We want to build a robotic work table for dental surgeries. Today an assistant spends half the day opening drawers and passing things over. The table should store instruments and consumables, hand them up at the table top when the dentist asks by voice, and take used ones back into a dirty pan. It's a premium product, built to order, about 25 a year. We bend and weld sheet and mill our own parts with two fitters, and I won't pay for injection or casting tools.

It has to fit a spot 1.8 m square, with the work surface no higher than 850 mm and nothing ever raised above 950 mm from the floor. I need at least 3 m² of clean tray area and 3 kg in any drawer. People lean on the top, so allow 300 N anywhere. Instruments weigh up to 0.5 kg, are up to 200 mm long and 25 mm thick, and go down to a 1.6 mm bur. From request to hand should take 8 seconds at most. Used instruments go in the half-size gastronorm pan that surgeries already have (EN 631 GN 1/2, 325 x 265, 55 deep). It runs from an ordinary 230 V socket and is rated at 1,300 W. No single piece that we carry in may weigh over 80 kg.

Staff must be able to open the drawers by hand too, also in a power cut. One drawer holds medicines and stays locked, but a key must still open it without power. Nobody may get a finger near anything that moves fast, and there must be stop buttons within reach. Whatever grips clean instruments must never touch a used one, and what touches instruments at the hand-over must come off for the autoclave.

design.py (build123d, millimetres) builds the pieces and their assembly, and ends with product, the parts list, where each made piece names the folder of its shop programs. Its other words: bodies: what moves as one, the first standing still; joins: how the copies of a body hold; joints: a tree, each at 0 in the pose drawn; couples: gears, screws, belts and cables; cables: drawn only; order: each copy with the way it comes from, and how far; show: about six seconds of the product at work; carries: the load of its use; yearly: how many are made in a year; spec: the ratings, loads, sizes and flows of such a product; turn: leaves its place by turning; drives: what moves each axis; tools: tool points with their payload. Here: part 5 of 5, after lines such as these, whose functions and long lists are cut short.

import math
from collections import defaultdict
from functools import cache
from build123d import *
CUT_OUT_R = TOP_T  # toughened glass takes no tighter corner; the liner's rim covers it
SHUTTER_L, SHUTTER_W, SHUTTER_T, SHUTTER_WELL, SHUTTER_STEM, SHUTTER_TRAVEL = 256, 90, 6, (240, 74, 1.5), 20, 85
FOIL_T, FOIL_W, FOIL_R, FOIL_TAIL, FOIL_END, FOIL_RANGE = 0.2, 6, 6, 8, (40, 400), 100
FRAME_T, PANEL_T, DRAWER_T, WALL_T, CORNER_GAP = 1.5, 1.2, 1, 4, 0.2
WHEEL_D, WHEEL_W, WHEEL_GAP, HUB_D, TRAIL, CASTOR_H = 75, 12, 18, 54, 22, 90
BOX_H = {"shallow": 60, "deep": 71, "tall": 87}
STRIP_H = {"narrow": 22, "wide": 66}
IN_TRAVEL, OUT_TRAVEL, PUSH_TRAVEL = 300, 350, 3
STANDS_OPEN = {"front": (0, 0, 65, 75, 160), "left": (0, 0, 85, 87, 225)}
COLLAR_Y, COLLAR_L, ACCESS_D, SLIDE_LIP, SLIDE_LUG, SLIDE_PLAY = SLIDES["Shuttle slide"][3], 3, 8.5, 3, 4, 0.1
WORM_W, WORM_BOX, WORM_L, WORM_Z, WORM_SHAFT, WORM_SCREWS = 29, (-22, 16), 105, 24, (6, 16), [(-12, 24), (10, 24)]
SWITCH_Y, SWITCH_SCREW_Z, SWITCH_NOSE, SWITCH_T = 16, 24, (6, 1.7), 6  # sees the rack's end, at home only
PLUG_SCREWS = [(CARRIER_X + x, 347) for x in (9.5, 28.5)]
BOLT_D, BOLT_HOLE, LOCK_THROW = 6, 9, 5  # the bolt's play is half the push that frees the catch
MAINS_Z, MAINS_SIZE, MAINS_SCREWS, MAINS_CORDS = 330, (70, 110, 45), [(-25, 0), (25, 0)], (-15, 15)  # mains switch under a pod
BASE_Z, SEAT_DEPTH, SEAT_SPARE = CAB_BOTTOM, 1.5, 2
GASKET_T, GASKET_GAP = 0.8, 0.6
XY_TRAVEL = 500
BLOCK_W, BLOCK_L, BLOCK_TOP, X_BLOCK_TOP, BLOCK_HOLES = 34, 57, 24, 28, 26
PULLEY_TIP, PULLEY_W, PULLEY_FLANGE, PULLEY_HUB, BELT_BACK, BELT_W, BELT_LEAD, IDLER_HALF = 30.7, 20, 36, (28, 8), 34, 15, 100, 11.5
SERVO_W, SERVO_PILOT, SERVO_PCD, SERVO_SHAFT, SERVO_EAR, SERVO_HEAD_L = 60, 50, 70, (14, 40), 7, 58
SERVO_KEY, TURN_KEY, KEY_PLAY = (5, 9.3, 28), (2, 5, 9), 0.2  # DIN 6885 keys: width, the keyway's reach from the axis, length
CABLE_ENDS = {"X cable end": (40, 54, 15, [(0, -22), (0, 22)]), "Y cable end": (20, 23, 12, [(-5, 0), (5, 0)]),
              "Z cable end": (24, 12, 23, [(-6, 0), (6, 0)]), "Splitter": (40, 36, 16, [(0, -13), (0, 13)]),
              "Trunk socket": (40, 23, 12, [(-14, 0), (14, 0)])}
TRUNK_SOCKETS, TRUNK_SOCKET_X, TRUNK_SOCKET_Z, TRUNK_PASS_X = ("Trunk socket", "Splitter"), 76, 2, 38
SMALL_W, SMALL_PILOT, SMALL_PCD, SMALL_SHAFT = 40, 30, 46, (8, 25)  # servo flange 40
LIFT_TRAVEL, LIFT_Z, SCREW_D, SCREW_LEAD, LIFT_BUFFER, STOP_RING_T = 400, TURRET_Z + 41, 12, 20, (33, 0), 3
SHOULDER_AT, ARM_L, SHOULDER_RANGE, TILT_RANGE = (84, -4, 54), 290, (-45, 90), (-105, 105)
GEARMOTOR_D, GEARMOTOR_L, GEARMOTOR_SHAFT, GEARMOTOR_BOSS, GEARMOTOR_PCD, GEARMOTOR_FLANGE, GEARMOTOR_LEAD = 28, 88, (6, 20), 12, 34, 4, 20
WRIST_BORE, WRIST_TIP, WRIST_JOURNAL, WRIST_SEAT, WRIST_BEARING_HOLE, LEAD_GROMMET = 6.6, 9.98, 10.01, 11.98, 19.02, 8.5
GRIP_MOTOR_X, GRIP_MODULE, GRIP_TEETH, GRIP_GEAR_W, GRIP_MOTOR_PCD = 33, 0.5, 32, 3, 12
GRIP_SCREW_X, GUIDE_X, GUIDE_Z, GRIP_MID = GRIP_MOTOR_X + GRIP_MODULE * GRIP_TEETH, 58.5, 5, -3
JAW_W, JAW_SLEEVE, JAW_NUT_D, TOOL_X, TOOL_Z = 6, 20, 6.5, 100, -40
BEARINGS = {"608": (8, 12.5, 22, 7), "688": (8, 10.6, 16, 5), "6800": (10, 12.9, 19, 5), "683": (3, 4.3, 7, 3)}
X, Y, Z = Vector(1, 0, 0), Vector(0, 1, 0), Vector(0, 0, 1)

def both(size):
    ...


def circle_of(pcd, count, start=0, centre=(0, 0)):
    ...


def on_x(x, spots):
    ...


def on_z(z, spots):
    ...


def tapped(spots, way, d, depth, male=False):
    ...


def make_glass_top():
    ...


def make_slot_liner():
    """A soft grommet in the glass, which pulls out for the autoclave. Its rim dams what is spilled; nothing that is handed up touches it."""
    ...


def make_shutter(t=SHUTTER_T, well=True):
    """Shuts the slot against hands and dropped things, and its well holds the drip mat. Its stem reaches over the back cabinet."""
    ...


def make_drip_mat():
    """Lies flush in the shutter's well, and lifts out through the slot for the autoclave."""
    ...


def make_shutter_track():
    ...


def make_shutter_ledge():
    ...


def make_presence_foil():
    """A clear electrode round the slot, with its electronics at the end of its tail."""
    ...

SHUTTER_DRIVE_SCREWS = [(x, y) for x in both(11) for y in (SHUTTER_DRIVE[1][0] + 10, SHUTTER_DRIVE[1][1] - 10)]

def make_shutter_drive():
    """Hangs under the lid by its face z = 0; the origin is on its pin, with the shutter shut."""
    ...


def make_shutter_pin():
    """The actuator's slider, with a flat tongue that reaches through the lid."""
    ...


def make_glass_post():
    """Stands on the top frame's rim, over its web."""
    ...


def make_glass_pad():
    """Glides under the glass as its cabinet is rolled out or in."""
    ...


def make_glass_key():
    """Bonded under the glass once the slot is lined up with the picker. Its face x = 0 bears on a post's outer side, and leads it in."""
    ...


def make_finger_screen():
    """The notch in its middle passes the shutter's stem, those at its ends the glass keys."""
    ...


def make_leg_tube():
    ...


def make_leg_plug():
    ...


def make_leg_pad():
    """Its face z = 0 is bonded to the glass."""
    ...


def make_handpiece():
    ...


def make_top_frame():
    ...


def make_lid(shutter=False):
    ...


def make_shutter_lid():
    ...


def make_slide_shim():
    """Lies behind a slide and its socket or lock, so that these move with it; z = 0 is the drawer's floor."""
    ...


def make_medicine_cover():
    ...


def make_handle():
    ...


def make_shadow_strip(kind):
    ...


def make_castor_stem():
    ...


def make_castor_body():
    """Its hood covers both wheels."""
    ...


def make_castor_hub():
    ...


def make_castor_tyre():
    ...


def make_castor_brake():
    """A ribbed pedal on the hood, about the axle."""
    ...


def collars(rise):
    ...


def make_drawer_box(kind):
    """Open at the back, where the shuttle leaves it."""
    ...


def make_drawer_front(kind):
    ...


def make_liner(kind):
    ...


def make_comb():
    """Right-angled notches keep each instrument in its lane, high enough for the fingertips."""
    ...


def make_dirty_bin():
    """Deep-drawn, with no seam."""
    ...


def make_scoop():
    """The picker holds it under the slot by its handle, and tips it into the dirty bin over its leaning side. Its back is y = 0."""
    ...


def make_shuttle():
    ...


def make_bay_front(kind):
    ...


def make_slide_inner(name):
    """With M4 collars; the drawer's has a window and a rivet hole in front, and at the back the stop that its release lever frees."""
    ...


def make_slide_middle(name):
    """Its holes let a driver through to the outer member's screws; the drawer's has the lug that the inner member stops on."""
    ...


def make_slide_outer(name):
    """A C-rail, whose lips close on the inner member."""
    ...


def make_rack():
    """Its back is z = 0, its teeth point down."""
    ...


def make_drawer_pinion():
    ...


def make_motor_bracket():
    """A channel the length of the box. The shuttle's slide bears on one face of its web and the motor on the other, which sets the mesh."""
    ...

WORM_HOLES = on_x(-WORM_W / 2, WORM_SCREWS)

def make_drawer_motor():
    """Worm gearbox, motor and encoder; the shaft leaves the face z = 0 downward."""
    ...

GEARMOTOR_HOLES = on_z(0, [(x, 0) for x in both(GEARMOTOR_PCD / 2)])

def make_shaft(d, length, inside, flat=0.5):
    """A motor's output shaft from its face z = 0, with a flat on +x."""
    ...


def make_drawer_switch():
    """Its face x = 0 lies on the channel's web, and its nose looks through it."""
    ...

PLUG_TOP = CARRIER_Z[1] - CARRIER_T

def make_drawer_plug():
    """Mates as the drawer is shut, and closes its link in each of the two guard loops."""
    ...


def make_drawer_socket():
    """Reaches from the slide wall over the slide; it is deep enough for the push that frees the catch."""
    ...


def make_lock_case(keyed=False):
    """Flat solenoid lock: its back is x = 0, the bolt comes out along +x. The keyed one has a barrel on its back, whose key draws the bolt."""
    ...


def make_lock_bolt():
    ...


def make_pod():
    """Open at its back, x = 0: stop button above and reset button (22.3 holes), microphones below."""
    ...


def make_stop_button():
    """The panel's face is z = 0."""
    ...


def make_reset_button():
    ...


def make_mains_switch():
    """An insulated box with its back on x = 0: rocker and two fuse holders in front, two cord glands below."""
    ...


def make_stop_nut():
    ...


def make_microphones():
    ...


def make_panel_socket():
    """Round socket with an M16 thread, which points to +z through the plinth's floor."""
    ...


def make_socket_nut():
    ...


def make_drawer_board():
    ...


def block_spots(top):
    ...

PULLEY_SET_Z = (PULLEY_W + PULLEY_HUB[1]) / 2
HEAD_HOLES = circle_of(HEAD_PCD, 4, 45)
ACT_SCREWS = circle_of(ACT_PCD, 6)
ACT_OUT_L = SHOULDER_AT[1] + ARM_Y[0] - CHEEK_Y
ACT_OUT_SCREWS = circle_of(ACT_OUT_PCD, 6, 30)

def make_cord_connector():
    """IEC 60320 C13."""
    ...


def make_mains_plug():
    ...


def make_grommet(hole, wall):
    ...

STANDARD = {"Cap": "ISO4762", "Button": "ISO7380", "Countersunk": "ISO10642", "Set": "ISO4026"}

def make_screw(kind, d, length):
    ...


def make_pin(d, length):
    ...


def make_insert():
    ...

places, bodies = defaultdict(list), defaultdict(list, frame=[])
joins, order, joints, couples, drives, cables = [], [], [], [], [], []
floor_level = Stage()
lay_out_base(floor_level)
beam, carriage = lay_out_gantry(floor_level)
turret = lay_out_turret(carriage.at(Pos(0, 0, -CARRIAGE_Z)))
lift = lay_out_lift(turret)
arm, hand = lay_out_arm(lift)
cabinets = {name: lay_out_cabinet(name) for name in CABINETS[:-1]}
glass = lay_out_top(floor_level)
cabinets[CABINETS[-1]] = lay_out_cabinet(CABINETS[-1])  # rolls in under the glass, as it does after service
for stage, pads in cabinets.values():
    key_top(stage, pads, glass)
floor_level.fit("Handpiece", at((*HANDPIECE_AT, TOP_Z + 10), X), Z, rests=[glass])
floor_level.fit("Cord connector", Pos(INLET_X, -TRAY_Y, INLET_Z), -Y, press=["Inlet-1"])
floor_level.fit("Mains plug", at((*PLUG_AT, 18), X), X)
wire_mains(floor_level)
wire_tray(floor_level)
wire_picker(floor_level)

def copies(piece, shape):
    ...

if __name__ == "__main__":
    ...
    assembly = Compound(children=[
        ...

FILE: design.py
        *copies("Top frame", make_top_frame()),  # Top frame
        *copies("Lid", make_lid()),  # Lid
        *copies("Shutter lid", make_shutter_lid()),  # Shutter lid
        *copies("Medicine cover", make_medicine_cover()),  # Medicine cover
        *copies("Castor stem", make_castor_stem()),  # Castor stem
        *copies("Castor body", make_castor_body()),  # Castor body
        *copies("Castor hub", make_castor_hub()),  # Castor hub
        *copies("Castor tyre", make_castor_tyre()),  # Castor tyre
        *copies("Castor brake", make_castor_brake()),  # Castor brake
        *copies("Drawer board", make_drawer_board()),  # Drawer board
        *copies("Cabinet socket", make_panel_socket()),  # Cabinet socket
        *copies("Cabinet socket nut", make_socket_nut()),  # Cabinet socket nut
        *copies("Pod socket", make_panel_socket()),  # Pod socket
        *copies("Pod socket nut", make_socket_nut()),  # Pod socket nut
        *copies("Handle", make_handle()),  # Handle
        *copies("Pod grommet", make_grommet(LEAD_GROMMET, PANEL_T)),  # Pod grommet
        *copies("Pod", make_pod()),  # Pod
        *copies("Insert", make_insert()),  # Insert
        *copies("Stop button", make_stop_button()),  # Stop button
        *copies("Stop button nut", make_stop_nut()),  # Stop button nut
        *copies("Reset button", make_reset_button()),  # Reset button
        *copies("Reset button nut", make_stop_nut()),  # Reset button nut
        *copies("Mains switch", make_mains_switch()),  # Mains switch
        *copies("Microphones", make_microphones()),  # Microphones
        *copies("Slide shim", make_slide_shim()),  # Slide shim
        *copies("Slide outer", make_slide_outer("Slide")),  # Slide outer
        *copies("Slide middle", make_slide_middle("Slide")),  # Slide middle
        *copies("Drawer socket", make_drawer_socket()),  # Drawer socket
        *copies("Drawer plug", make_drawer_plug()),  # Drawer plug
        *copies("Shuttle", make_shuttle()),  # Shuttle
        *copies("Shuttle slide outer", make_slide_outer("Shuttle slide")),  # Shuttle slide outer
        *copies("Shuttle slide middle", make_slide_middle("Shuttle slide")),  # Shuttle slide middle
        *copies("Shuttle slide inner", make_slide_inner("Shuttle slide")),  # Shuttle slide inner
        *copies("Rack", make_rack()),  # Rack
        *copies("Motor bracket", make_motor_bracket()),  # Motor bracket
        *copies("Drawer motor", make_drawer_motor()),  # Drawer motor
        *copies("Drawer motor shaft", make_shaft(*WORM_SHAFT, 9.5)),  # Drawer motor shaft
        *copies("Drawer pinion", make_drawer_pinion()),  # Drawer pinion
        *copies("Drawer switch", make_drawer_switch()),  # Drawer switch
        *copies("Bay front deep", make_bay_front("deep")),  # Bay front deep
        *copies("Bay front tall", make_bay_front("tall")),  # Bay front tall
        *copies("Bay front shallow", make_bay_front("shallow")),  # Bay front shallow
        *copies("Shadow strip narrow", make_shadow_strip("narrow")),  # Shadow strip narrow
        *copies("Shadow strip wide", make_shadow_strip("wide")),  # Shadow strip wide
        *copies("Glass post", make_glass_post()),  # Glass post
        *copies("Finger screen", make_finger_screen()),  # Finger screen
        *copies("Glass pad", make_glass_pad()),  # Glass pad
        *copies("Drawer box deep", make_drawer_box("deep")),  # Drawer box deep
        *copies("Drawer front deep", make_drawer_front("deep")),  # Drawer front deep
        *copies("Slide inner", make_slide_inner("Slide")),  # Slide inner
        *copies("Liner deep", make_liner("deep")),  # Liner deep
        *copies("Drawer box tall", make_drawer_box("tall")),  # Drawer box tall
        *copies("Drawer front tall", make_drawer_front("tall")),  # Drawer front tall
        *copies("Liner tall", make_liner("tall")),  # Liner tall
        *copies("Drawer box shallow", make_drawer_box("shallow")),  # Drawer box shallow
        *copies("Drawer front shallow", make_drawer_front("shallow")),  # Drawer front shallow
        *copies("Liner shallow", make_liner("shallow")),  # Liner shallow
        *copies("Comb", make_comb()),  # Comb
        *copies("Dirty bin", make_dirty_bin()),  # Dirty bin
        *copies("Scoop", make_scoop()),  # Scoop
        *copies("Lock case", make_lock_case()),  # Lock case
        *copies("Lock bolt", make_lock_bolt()),  # Lock bolt
        *copies("Key lock case", make_lock_case(keyed=True)),  # Key lock case
        *copies("Key lock bolt", make_lock_bolt()),  # Key lock bolt
        *copies("Glass top", make_glass_top()),  # Glass top
        *copies("Slot liner", make_slot_liner()),  # Slot liner
        *copies("Presence foil", make_presence_foil()),  # Presence foil
        *copies("Shutter track", make_shutter_track()),  # Shutter track
        *copies("Shutter ledge", make_shutter_ledge()),  # Shutter ledge
        *copies("Shutter", make_shutter()),  # Shutter
        *copies("Drip mat", make_drip_mat()),  # Drip mat
        *copies("Shutter drive", make_shutter_drive()),  # Shutter drive
        *copies("Shutter pin", make_shutter_pin()),  # Shutter pin
        *copies("Glass key", make_glass_key()),  # Glass key
        *copies("Leg pad", make_leg_pad()),  # Leg pad
        *copies("Leg stud", make_pin(10, -30)),  # Leg stud
        *copies("Leg tube", make_leg_tube()),  # Leg tube
        *copies("Leg plug", make_leg_plug()),  # Leg plug
        *copies("Handpiece", make_handpiece()),  # Handpiece
        *copies("Cord connector", make_cord_connector()),  # Cord connector
        *copies("Mains plug", make_mains_plug()),  # Mains plug
        *copies("Button screw M2.5x6", make_screw("Button", 2.5, 6)),  # Button screw M2.5x6
        *copies("Button screw M2.5x8", make_screw("Button", 2.5, 8)),  # Button screw M2.5x8
        *copies("Button screw M3x5", make_screw("Button", 3, 5)),  # Button screw M3x5
        *copies("Button screw M3x6", make_screw("Button", 3, 6)),  # Button screw M3x6
        *copies("Button screw M3x8", make_screw("Button", 3, 8)),  # Button screw M3x8
        *copies("Button screw M3x12", make_screw("Button", 3, 12)),  # Button screw M3x12
        *copies("Button screw M4x5", make_screw("Button", 4, 5)),  # Button screw M4x5
        *copies("Button screw M4x6", make_screw("Button", 4, 6)),  # Button screw M4x6
        *copies("Button screw M4x8", make_screw("Button", 4, 8)),  # Button screw M4x8
        *copies("Button screw M4x10", make_screw("Button", 4, 10)),  # Button screw M4x10
        *copies("Button screw M5x20", make_screw("Button", 5, 20)),  # Button screw M5x20
        *copies("Button screw M6x10", make_screw("Button", 6, 10)),  # Button screw M6x10
        *copies("Button screw M6x30", make_screw("Button", 6, 30)),  # Button screw M6x30
        *copies("Button screw M6x45", make_screw("Button", 6, 45)),  # Button screw M6x45
        *copies("Cap screw M2x6", make_screw("Cap", 2, 6)),  # Cap screw M2x6
        *copies("Cap screw M3x10", make_screw("Cap", 3, 10)),  # Cap screw M3x10
        *copies("Cap screw M3x12", make_screw("Cap", 3, 12)),  # Cap screw M3x12
        *copies("Cap screw M3x14", make_screw("Cap", 3, 14)),  # Cap screw M3x14
        *copies("Cap screw M3x16", make_screw("Cap", 3, 16)),  # Cap screw M3x16
        *copies("Cap screw M3x20", make_screw("Cap", 3, 20)),  # Cap screw M3x20
        *copies("Cap screw M3x25", make_screw("Cap", 3, 25)),  # Cap screw M3x25
        *copies("Cap screw M4x10", make_screw("Cap", 4, 10)),  # Cap screw M4x10
        *copies("Cap screw M4x14", make_screw("Cap", 4, 14)),  # Cap screw M4x14
        *copies("Cap screw M4x16", make_screw("Cap", 4, 16)),  # Cap screw M4x16
        *copies("Cap screw M4x20", make_screw("Cap", 4, 20)),  # Cap screw M4x20
        *copies("Cap screw M4x25", make_screw("Cap", 4, 25)),  # Cap screw M4x25
        *copies("Cap screw M4x30", make_screw("Cap", 4, 30)),  # Cap screw M4x30
        *copies("Cap screw M5x12", make_screw("Cap", 5, 12)),  # Cap screw M5x12
        *copies("Cap screw M5x14", make_screw("Cap", 5, 14)),  # Cap screw M5x14
        *copies("Cap screw M5x16", make_screw("Cap", 5, 16)),  # Cap screw M5x16
        *copies("Cap screw M5x20", make_screw("Cap", 5, 20)),  # Cap screw M5x20
        *copies("Countersunk screw M2x6", make_screw("Countersunk", 2, 6)),  # Countersunk screw M2x6
        *copies("Countersunk screw M4x10", make_screw("Countersunk", 4, 10)),  # Countersunk screw M4x10
        *copies("Set screw M3x4", make_screw("Set", 3, 4)),  # Set screw M3x4
        *copies("Set screw M3x6", make_screw("Set", 3, 6)),  # Set screw M3x6
        *copies("Set screw M4x6", make_screw("Set", 4, 6)),  # Set screw M4x6
    ])


# ================================================================ product
GREY, SATIN, STEEL, BLACK, ALUMINIUM = "#96989a paint", "stainless steel 304", "zinc steel", "black plastic", "aluminium 6061-T6"
SAFE_DRIVE = "two safe torque off inputs, safely limited speed, torque and position over CAN"


def made(material, finish, *names):
    return {name: {"folder": name.lower().replace(" ", "_"), "material": material, "finish": finish} for name in names}


def bought(sold_as, material, finish, parts, **threads):
    """The parts of one bought unit, with their grams."""
    return {name: {"bought": sold_as, "material": material, "finish": finish, **({"grams": grams} if grams else {}),
                   **({"threads": threads[key]} if (key := name.split()[-1].lower()) in threads else {})} for name, grams in parts.items()}


def panel_thread(male, d, z0, z1):
    return [{"male": male, "d": d, "pitch": 1.5, "from": [0, 0, z0], "to": [0, 0, z1]}]


def screw_name(piece):
    kind, _, size = piece.split()
    return f"{STANDARD[kind]} {size}"


pieces = {
    **made("steel DC01", GREY, "Pod plinth", "Side panel", "Pod side panel", "Mains side panel", "Key side panel", "Corner post", "Sill", "Rear panel",
           "Top frame", "Lid", "Shutter lid", "Medicine cover", *[f"{piece} {kind}" for piece in ("Drawer box", "Drawer front") for kind in BOX_H]),
    **made("aluminium 5052-H32", GREY, "Shuttle", *[f"Bay front {kind}" for kind in BOX_H]),
    **made("steel DC01", "black paint", "Motor bracket", *[f"Shadow strip {kind}" for kind in STRIP_H]),
    **made("galvanised steel DX51D", STEEL, "Tray", "Belt guard", "Cable trough"),
    **made("mild steel S235", GREY, "Castor boss", "Slide wall left", "Slide wall right"),
    **made("steel C45", "blackened steel", "Rack", "Ring gear", "Turn pinion"),
    **made("stainless steel 304", SATIN, "Handle", "Leg tube", "Finger"),
    **made("stainless steel 303", SATIN, "Leg plug", "Leg pad", "Wrist shaft"),
    **made("brass C360", "brass", "Drawer pinion", "Grip gear", "Jaw"),
    **made(ALUMINIUM, "aluminium", "Base plate", "X motor plate", "X idler plate", "Y motor plate", "Y idler plate", "Clamp block", "Clamp jaw", "End stop", "Striker",
           "Beam", "Carriage", "Turret plate", "Mast", "Mast cap", "Lift foot", "Lift carriage", "Shoulder cheek", "Arm", "Hand"),
    **made("aluminium 5052-H32", "aluminium", "Arm cover", "Hand cover", "Hatch", "Slide shim"),
    **made("ABS", "#1c1c1e plastic", *[f"Liner {kind}" for kind in BOX_H]),
    **made("PA12", "#96989a plastic", "Pod", "Scoop"),
    **made("rubber EPDM", "black rubber", "Comb"),
    **made("silicone", "black rubber", "Finger pad", "Slot liner", "Drip mat"),
    **made("acrylic", "clear", "Glass post", "Glass key", "Finger screen"),
    **made("FR4", BLACK, "Shutter", "Shutter track", "Shutter ledge"),
    **made("FR4", "green plastic", "Drawer board", "Controller board", "Arm board"),
    **bought(f"toughened glass pane 1500 x 1500 x 12, slot cut with corners R{CUT_OUT_R}, edges polished", "glass", "clear", {"Glass top": 67000}),
    **bought("clear self-adhesive glide pad 58 x 10 x 1.5, ends bevelled", "PET", "clear", {"Glass pad": 1}),
    **bought(f"self-adhesive sealing tape, closed-cell foam {GASKET_T} thick, laid as a frame", "foam", "black rubber", {"Hatch gasket": 3}),
    **bought("levelling foot M10, base 50", SATIN, SATIN, {"Levelling foot": 150}, foot=tapped([(0, 0, BASE_Z - 1)], -Z, 10, BASE_Z - 12, male=True)),
    **bought("dental handpiece", SATIN, SATIN, {"Handpiece": 120}),
    **bought("twin-wheel castor 75, stem M10 x 14", "mild steel S235", STEEL, {"Castor stem": 30}, stem=tapped([(0, 0, CASTOR_H + 14)], -Z, 10, 14, male=True)),
    **bought("twin-wheel castor 75, stem M10 x 14", "PA6", "#3a3b3d plastic", {"Castor body": 70}),
    **bought("twin-wheel castor 75, stem M10 x 14", "PA6", "#8e9092 plastic", {"Castor hub": 60, "Castor brake": 8}),
    **bought("twin-wheel castor 75, stem M10 x 14", "TPU", "#232426 plastic", {"Castor tyre": 30}),
    # The slides' balls, stops, timing pinion and catch are inside the unit
    **bought("full-extension ball slide 350, members timed by rack and pinion, push-to-open catch", "steel DC01", STEEL,
             {"Slide outer": 150, "Slide middle": 160, "Slide inner": 110}, inner=tapped(on_x(0, collars(0)), X, 4, COLLAR_L)),
    **bought("full-extension ball slide 300, members timed by rack and pinion", "steel DC01", STEEL,
             {"Shuttle slide outer": 105, "Shuttle slide middle": 110, "Shuttle slide inner": 80}, inner=tapped(on_x(0, collars(0)), X, 4, COLLAR_L)),
    **bought("self-locking DC worm gear motor 24 V 30 W, 265 rpm, with encoder", "mild steel S235", STEEL, {"Drawer motor": 280, "Drawer motor shaft": 6},
             motor=tapped(WORM_HOLES, X, 4, 7)),
    **bought("blind-mate drawer connector, plug, 12 poles, 24 V 5 A", "PA6", BLACK, {"Drawer plug": 10}, plug=tapped(on_z(PLUG_TOP, PLUG_SCREWS), -Z, 3, 6)),
    **bought("blind-mate drawer connector, floating socket, 12 poles, 24 V 5 A", "PA6", BLACK, {"Drawer socket": 12}),
    **bought("gastronorm pan GN 1/2, 55 deep", SATIN, SATIN, {"Dirty bin": 600}),
    **bought("self-locking slide actuator 24 V 8 W, stroke 85, with CAN drive and two positive-opening end contacts", ALUMINIUM, "black paint",
             {"Shutter drive": 240, "Shutter pin": 20}, drive=tapped(on_z(0, SHUTTER_DRIVE_SCREWS), -Z, 3, 7)),
    **bought(f"clear self-adhesive capacitive presence sensor 24 V, range {FOIL_RANGE} over the glass, two safety outputs", "PET", "clear", {"Presence foil": 4}),
    **bought("DC gear motor 24 V 10 W, 40 rpm, with spring-applied brake and absolute encoder", "mild steel S235", STEEL, {"Tilt motor": 240, "Tilt motor shaft": 7},
             motor=tapped(GEARMOTOR_HOLES, -Z, 3, GEARMOTOR_FLANGE)),
    **bought("DC gear motor 24 V 3 W, 1800 rpm, with encoder", "mild steel S235", STEEL, {"Grip motor": 32, "Grip motor shaft": 0.5},
             motor=tapped([(x, 0, 0) for x in both(GRIP_MOTOR_PCD / 2)], -Z, 2, 4)),
    **bought("inductive proximity switch 24 V, end sensing, range 2.5", "PA6", BLACK, {"Drawer switch": 3}, switch=tapped([(0, 0, SWITCH_SCREW_Z)], X, 3, SWITCH_T)),
    **bought("solenoid lock actuator 24 V 5 W, bistable, with a 5 A contact that the thrown bolt closes", "mild steel S235", STEEL, {"Lock case": 70, "Lock bolt": 3}),
    **bought("solenoid lock actuator 24 V 5 W, bistable, with key override and a 5 A contact that the thrown bolt closes", "mild steel S235", STEEL,
             {"Key lock case": 88, "Key lock bolt": 3}),
    **bought("emergency stop switch 22 mm, two break contacts, 24 V", "PA6", "#c0281e plastic", {"Stop button": 45, "Stop button nut": 3},
             button=panel_thread(True, 22, 0, -12), nut=panel_thread(False, 22, 0, 6)),
    **bought("push button switch 22 mm, one make contact, 24 V", "PA6", "#2a5caa plastic", {"Reset button": 20, "Reset button nut": 3},
             button=panel_thread(True, 22, 0, -12), nut=panel_thread(False, 22, 0, 6)),
    **bought("enclosed mains switch 230 V 10 A, two poles, two fuses, with cord glands", "PA6", "#96989a plastic", {"Mains switch": 220}, switch=tapped(on_x(0, MAINS_SCREWS), X, 3, 6)),
    **bought("microphone array module 5 V", "ABS", BLACK, {"Microphones": 6}),
    **bought("camera module 5 V", "ABS", BLACK, {"Camera": 6}),
    **bought("round hybrid panel socket M16, 12 poles, four of them 6 A", "brass C360", "nickel", {"Cabinet socket": 25, "Cabinet socket nut": 3},
             socket=panel_thread(True, 16, 0, 9), nut=panel_thread(False, 16, 0, 4)),
    **bought("M12 panel socket, 12 poles, 1.5 A", "brass C360", "nickel", {"Pod socket": 25, "Pod socket nut": 3},
             socket=panel_thread(True, 16, 0, 9), nut=panel_thread(False, 16, 0, 4)),
    **bought("profile rail size 15, cut to length", "bearing steel 100Cr6", STEEL, {"X rail": 850, "Y rail": 740, "Z rail": 590}),
    **bought("ball guide block size 15 with wipers", "bearing steel 100Cr6", STEEL, {"Rail block": 180}, block=tapped(block_spots(BLOCK_TOP), -Z, 4, 8)),
    **bought("ball guide block size 15, 28 high, with wipers", "bearing steel 100Cr6", STEEL, {"Tall rail block": 200}, block=tapped(block_spots(X_BLOCK_TOP), -Z, 4, 8)),
    **bought("rubber buffer 10 x 12, stud M4", "rubber", "black rubber", {"Buffer": 2}, buffer=tapped([(0, 0, 0)], -Z, 4, 8, male=True)),
    **bought("cellular polyurethane buffer 36 x 15 x 20", "foam", "#c9a85a plastic", {"Stop buffer": 6}),
    **bought("shim washer DIN 988 6 x 12", "spring steel", STEEL, {"Dock shim": 0}),
    **bought("rubber washer 14 x 24 x 3", "rubber", "black rubber", {"Stop ring": 1}),
    **{name: {"bought": f"moulded junction block {w} x {h} of a high-flex cable set", "material": "TPU", "finish": BLACK}
       for name, (_, w, h, _) in CABLE_ENDS.items() if name not in TRUNK_SOCKETS},
    **{name: {"bought": f"moulded junction block {CABLE_ENDS[name][1]} x {CABLE_ENDS[name][2]} of a high-flex cable set, with a push-pull socket of 14 poles",
              "material": "TPU", "finish": BLACK} for name in TRUNK_SOCKETS},
    **bought("keyed push-pull plug, 14 poles, of a robot torsion cable set for 540 degrees a metre each way", "brass C360", "nickel", {"Trunk plug": 15}),
    **bought("servo motor 48 V 400 W with 3:1 head, absolute encoder", ALUMINIUM, "black paint", {"X servo": 1900, "X servo shaft": 60}),
    **bought("servo motor 48 V 200 W with 3:1 head, absolute encoder", ALUMINIUM, "black paint", {"Y servo": 1450, "Y servo shaft": 60}),
    **bought(f"servo motor 48 V 100 W with 5:1 head, multi-turn absolute encoder and drive: {SAFE_DRIVE}", ALUMINIUM, "black paint",
             {"Turn servo": 850, "Turn servo shaft": 16}, servo=tapped(on_z(0, HEAD_HOLES), -Z, 3, 9)),
    **bought(f"servo motor 48 V 100 W with spring-applied brake, multi-turn absolute encoder and drive: {SAFE_DRIVE}", ALUMINIUM, "black paint",
             {"Lift servo": 700, "Lift servo shaft": 16}, servo=tapped(on_z(0, circle_of(SMALL_PCD, 4, 45)), -Z, 4, SERVO_EAR)),
    **bought(f"hollow-shaft servo actuator 48 V 60 W, 100:1 strain wave gear, spring-applied brake, two encoders and drive: {SAFE_DRIVE}", ALUMINIUM, "black paint",
             {"Shoulder case": 620, "Shoulder output": 90},
             case=tapped(on_z(0, ACT_SCREWS), -Z, 3, 9), output=tapped(on_z(ACT_OUT_L, ACT_OUT_SCREWS), -Z, 3, 9)),
    **bought("timing pulley HTD 5M, 20 teeth, with hub, bore 14 with keyway", ALUMINIUM, "aluminium", {"Drive pulley": 45},
             pulley=tapped([(PULLEY_HUB[0] / 2, 0, PULLEY_SET_Z)], -X, 4, PULLEY_HUB[0] / 2 - SERVO_KEY[1])),
    **bought("idler pulley HTD 5M, 20 teeth, with sealed bearings", ALUMINIUM, "aluminium", {"Idler wheel": 45, "Idler sleeve": 10}),
    **{f"{use} pulley": {"bought": f"timing pulley 3MGT, 22 teeth, {rim}, D-bore {bore}", "material": ALUMINIUM, "finish": "aluminium"}
       for use, rim, bore in (("Lift", "flanged", 8), ("Screw", "plain", 8), ("Tilt", "flanged", 6), ("Wrist", "plain", 10))},
    **bought("timing belt HTD 5M, 15 wide, by the metre", "rubber", "black rubber", {"X belt": 0, "Y belt": 0}),
    **bought("timing belt 153-3MGT-6", "rubber", "black rubber", {"Lift belt": 0}),
    **bought("timing belt 522-3MGT-6", "rubber", "black rubber", {"Tilt belt": 0}),
    **bought("crossed roller ring 35 x 95 x 15, sealed", "bearing steel 100Cr6", STEEL, {"Roller ring outer": 400, "Roller ring inner": 230}),
    **bought("ball screw 12 x 20, ends machined", "bearing steel 100Cr6", STEEL, {"Ball screw": 400, "Ball nut": 110}),
    **bought("lead screw 4 x 1, right and left hand, with two nuts", "stainless steel 303", SATIN, {"Grip screw": 5}),
    **bought("lead screw 4 x 1, right and left hand, with two nuts", "phosphor bronze", "brass", {"Grip nut": 1}),
    **bought("medical power supply 230 V to 48 V 1000 W, 2000 W peak, fused", ALUMINIUM, "aluminium", {"Supply 48 V": 1300}),
    **bought("medical power supply 230 V to 24 V 300 W, fused", ALUMINIUM, "aluminium", {"Supply 24 V": 650}),
    **bought(f"servo drive 48 V 30 A peak, braking resistor, {SAFE_DRIVE}", ALUMINIUM, "black paint", {"Servo drive": 350}),
    **bought("configurable safety relay 24 V, two channels with test pulses, monitored reset, off-delay 0.3 s, safety over CAN", "PA6", "#d8b21c plastic", {"Safety relay": 220}),
    **bought("fanless computer 24 V 25 W", ALUMINIUM, "black paint", {"Computer": 700}),
    **bought("mains inlet IEC 60320 C14, 10 A, with filter", "PA6", BLACK, {"Inlet": 70}),
    **bought("mains cord set 3 x 1 mm2: connector C13", "PVC", BLACK, {"Cord connector": 30}),
    **bought("mains cord set 3 x 1 mm2: earthed plug", "PVC", BLACK, {"Mains plug": 45}),
    **bought("rubber grommet 8 x 12 x 1.5", "rubber", "black rubber", {"Grommet": 0}),
    **bought("rubber grommet 10 x 14 x 1.5", "rubber", "black rubber", {"Servo grommet": 0}),
    **bought("rubber grommet 4.5 x 8.5 x 4", "rubber", "black rubber", {"Arm grommet": 0}),
    **bought("rubber grommet 4.5 x 8.5 x 1.2", "rubber", "black rubber", {"Pod grommet": 0}),
    **bought("rubber grommet 2 x 6 x 2", "rubber", "black rubber", {"Hand grommet": 0}),
    **bought("wide washer DIN 9021 2.7", "mild steel S235", STEEL, {"Keeper": 0}),
    **bought("toothed lock washer DIN 6798 A4.3", "spring steel", STEEL, {"Toothed washer": 0}),
    **bought("ring terminal M4 for the earth wire", "copper", "tin", {"Earth lug": 1}),

    **{name: {"bought": size} for name, size in {"Standoff": "STANDOFF M3x6", "Earth stud": "STUD M4x12", "Earth nut": "ISO4032 M4", "Insert": "INSERT M3x5",
                                                 "Clinch nut": "CLINCH M3", "Axle nut": "ISO7040 M6", "Foot nut": "ISO4035 M10",
                                                 "Plate washer": "ISO7089 M5", "Axle washer": "ISO7089 M6", "Leg stud": "ROD M10x30",
                                                 "Guide pin": "ISO2338 5x50"}.items()},
    **{f"Bearing {number} {ring} ring": {"bought": f"BEARING {number}"} for number in BEARINGS for ring in ("inner", "outer")},
    **{piece: {"bought": screw_name(piece)} for piece in places if piece.split()[0] in STANDARD},
}
pieces["Handpiece"]["prop"] = True

# Rails: 230 V 10 A through the fused mains switch and the inlet to both supplies; 48 V 21 A (42 A peak) and 24 V 12.5 A from them
# to the controller board, which fuses and shares them out and makes 5 V and 3.3 V. It limits the axes so that the 48 V supply gives no more
# than 850 W, short peaks aside.
# X and Y servos (14 A and 7 A peak from the 48 V rail, fused 15 A and 10 A; absolute encoders): the two servo drives in the tray,
# by the X cable, and by the Y servo's own flat cables and lead.
# Turn servo, lift servo with brake, shoulder actuator with brake (48 V, 15 A peak together, fused 10 A, through two force-guided relays):
# their own drives, each by its own lead from the trunk's splitter. All peaks at once take 36 A.
# Tilt motor with brake and encoder (2 A, on the wrist's own 24 V rail), grip motor with encoder (24 V, 0.5 A), camera: the arm board,
# by the arm lead and the two hand leads.
# Drawer motors with encoders and home switches (24 V, 3 A, one at a time), locks (0.3 A): each cabinet's drawer board, by its cable.
# Shutter drive (24 V, 0.5 A), its end contacts and the presence sensor: the shutter cable to the controller board.
# Stop and reset buttons, microphones: the three pod cables to the controller board. Any stop button has the controller brake all axes; 0.3 s
# later the safety relay takes torque off all five servos, lets the brakes close, and opens the trunk's 48 V and the 24 V motor rail, each by
# two force-guided relays. Only a reset button brings power back, and only if all four relays have opened.
# Guards: two loops, each with its own test pulse, run through all twenty drawer plugs, so the picker stands while a drawer is pulled out, and
# a bridge or a break in either loop is found. A shuttle's motor is fed through its lock's contact, so it runs only behind a bolted drawer;
# the bolt is drawn once the home switch has seen the shuttle, and it stays where it is without power; a key then draws the medicine drawer's.
# Hand-over: the instrument rises through the slot level, side first, and touches nothing but the pads. While the shutter is open, a fifth
# force-guided relay keeps the wrist's rail dead and its brake shut, and the five servos are safely limited to 150 mm/s and 50 N at the
# fingers, and to places where nothing stands above DELIVERY_Z. A hand in the foil's range, which covers all that space, holds picker and
# shutter still; the sensor is taught the picker's own signal for each height of the hand-over.
# Return: a used instrument is laid on the drip mat. The foil senses it there, and the shutter opens only once the picker holds the scoop under
# the slot; the liner's wall sweeps it in, and the scoop is tipped into the dirty bin. The pads touch only clean stock and the scoop's handle.
# Earth: from the inlet to the tray's stud, and on to the base plate. Mains stays in the insulated switch box and the tray.
MID = XY_TRAVEL / 2
SHUT_DRAWERS = {f"{name} drawer {k} out": -opened for name, levels in STANDS_OPEN.items() for k, opened in enumerate(levels, 1) if opened}
PICK_FROM, PICK_Y = "back drawer 1", 11


def offering(shoulder, x, z):
    """The joints that hold the tool point at x and z on the slot's centre line, with the arm turned to -x and the wrist folded back to its end."""
    (sx, sy, sz), arm_way, hand_way = SHOULDER_AT, math.radians(shoulder), math.radians(shoulder + TILT_RANGE[1])
    out = sx + ARM_L * math.cos(arm_way) + TOOL_X * math.cos(hand_way) - TOOL_Z * math.sin(hand_way)
    up = LIFT_Z + sz + ARM_L * math.sin(arm_way) + TOOL_X * math.sin(hand_way) + TOOL_Z * math.cos(hand_way)
    return {"x": round(MID + x + out, 1), "y": MID + sy, "turn": 180, "lift": round(z - up, 1), "shoulder": shoulder, "tilt": TILT_RANGE[1]}


LEVEL = 180 - TILT_RANGE[1]  # the shoulder's angle at which the folded hand lies level, fingers up
TOOL_POINT = hand.spot((TOOL_X, GRIP_MID, TOOL_Z))

product = {
    "name": "Robotic dental work table",
    "yearly": 25,
    "pieces": pieces,
    "bodies": dict(bodies),
    # Screws and nuts with no lock of their own are set with medium threadlocker; "glue" on a shaft or in a bore is retaining compound.
    "joins": joins,
    "joints": joints,
    "couples": couples,
    "drives": drives,
    "tools": [{"on": "Hand-1", "at": TOOL_POINT, "payload_kg": 0.5}],
    "cables": cables,
    "order": order,
    "carries": [{"on": ["Glass top-1"], "newtons": 300}, {"on": ["Liner deep-1"], "newtons": 30}],
    "show": [
        {"move": SHUT_DRAWERS, "seconds": 0.6},
        {"move": {"x": MID, "y": PICK_Y, "turn": 90, "lift": LIFT_TRAVEL, "shoulder": 3, "tilt": -3, "grip": 5, f"{PICK_FROM} bolt": LOCK_THROW}, "seconds": 0.8},
        {"move": {f"{PICK_FROM} in": IN_TRAVEL}, "seconds": 0.6},
        {"move": {"lift": 382, "shoulder": 0, "tilt": 0}, "seconds": 0.2},
        {"move": {"grip": -7.5}, "seconds": 0.45},
        {"move": {"lift": LIFT_TRAVEL, "shoulder": 3, "tilt": -3}, "seconds": 0.2},
        {"move": {f"{PICK_FROM} in": 0}, "seconds": 0.6},
        {"move": {"lift": 0, "shoulder": 30, "tilt": 20, f"{PICK_FROM} bolt": 0}, "seconds": 0.45},
        {"move": {**offering(LEVEL, 0, 710), "lift": 0, "shoulder": 30}, "seconds": 0.45},
        {"move": {"lift": 68, "shoulder": 55}, "seconds": 0.2},
        {"move": offering(LEVEL, 0, 710), "seconds": 0.2},
        {"move": {"shutter": SHUTTER_TRAVEL}, "seconds": 0.45},
        {"move": offering(LEVEL, 2, 768), "seconds": 0.4},
        {"move": offering(LEVEL, 12, 775), "seconds": 0.15},
        {"move": offering(LEVEL, 12, 810), "seconds": 0.3},
        {"move": offering(LEVEL + 12, 25, 815), "seconds": 0.5},
        {"move": {"grip": 5}, "seconds": 0.45},
    ],
    "spec": {"volts": 230, "watts": 1300,
             "grams": 300000},
}
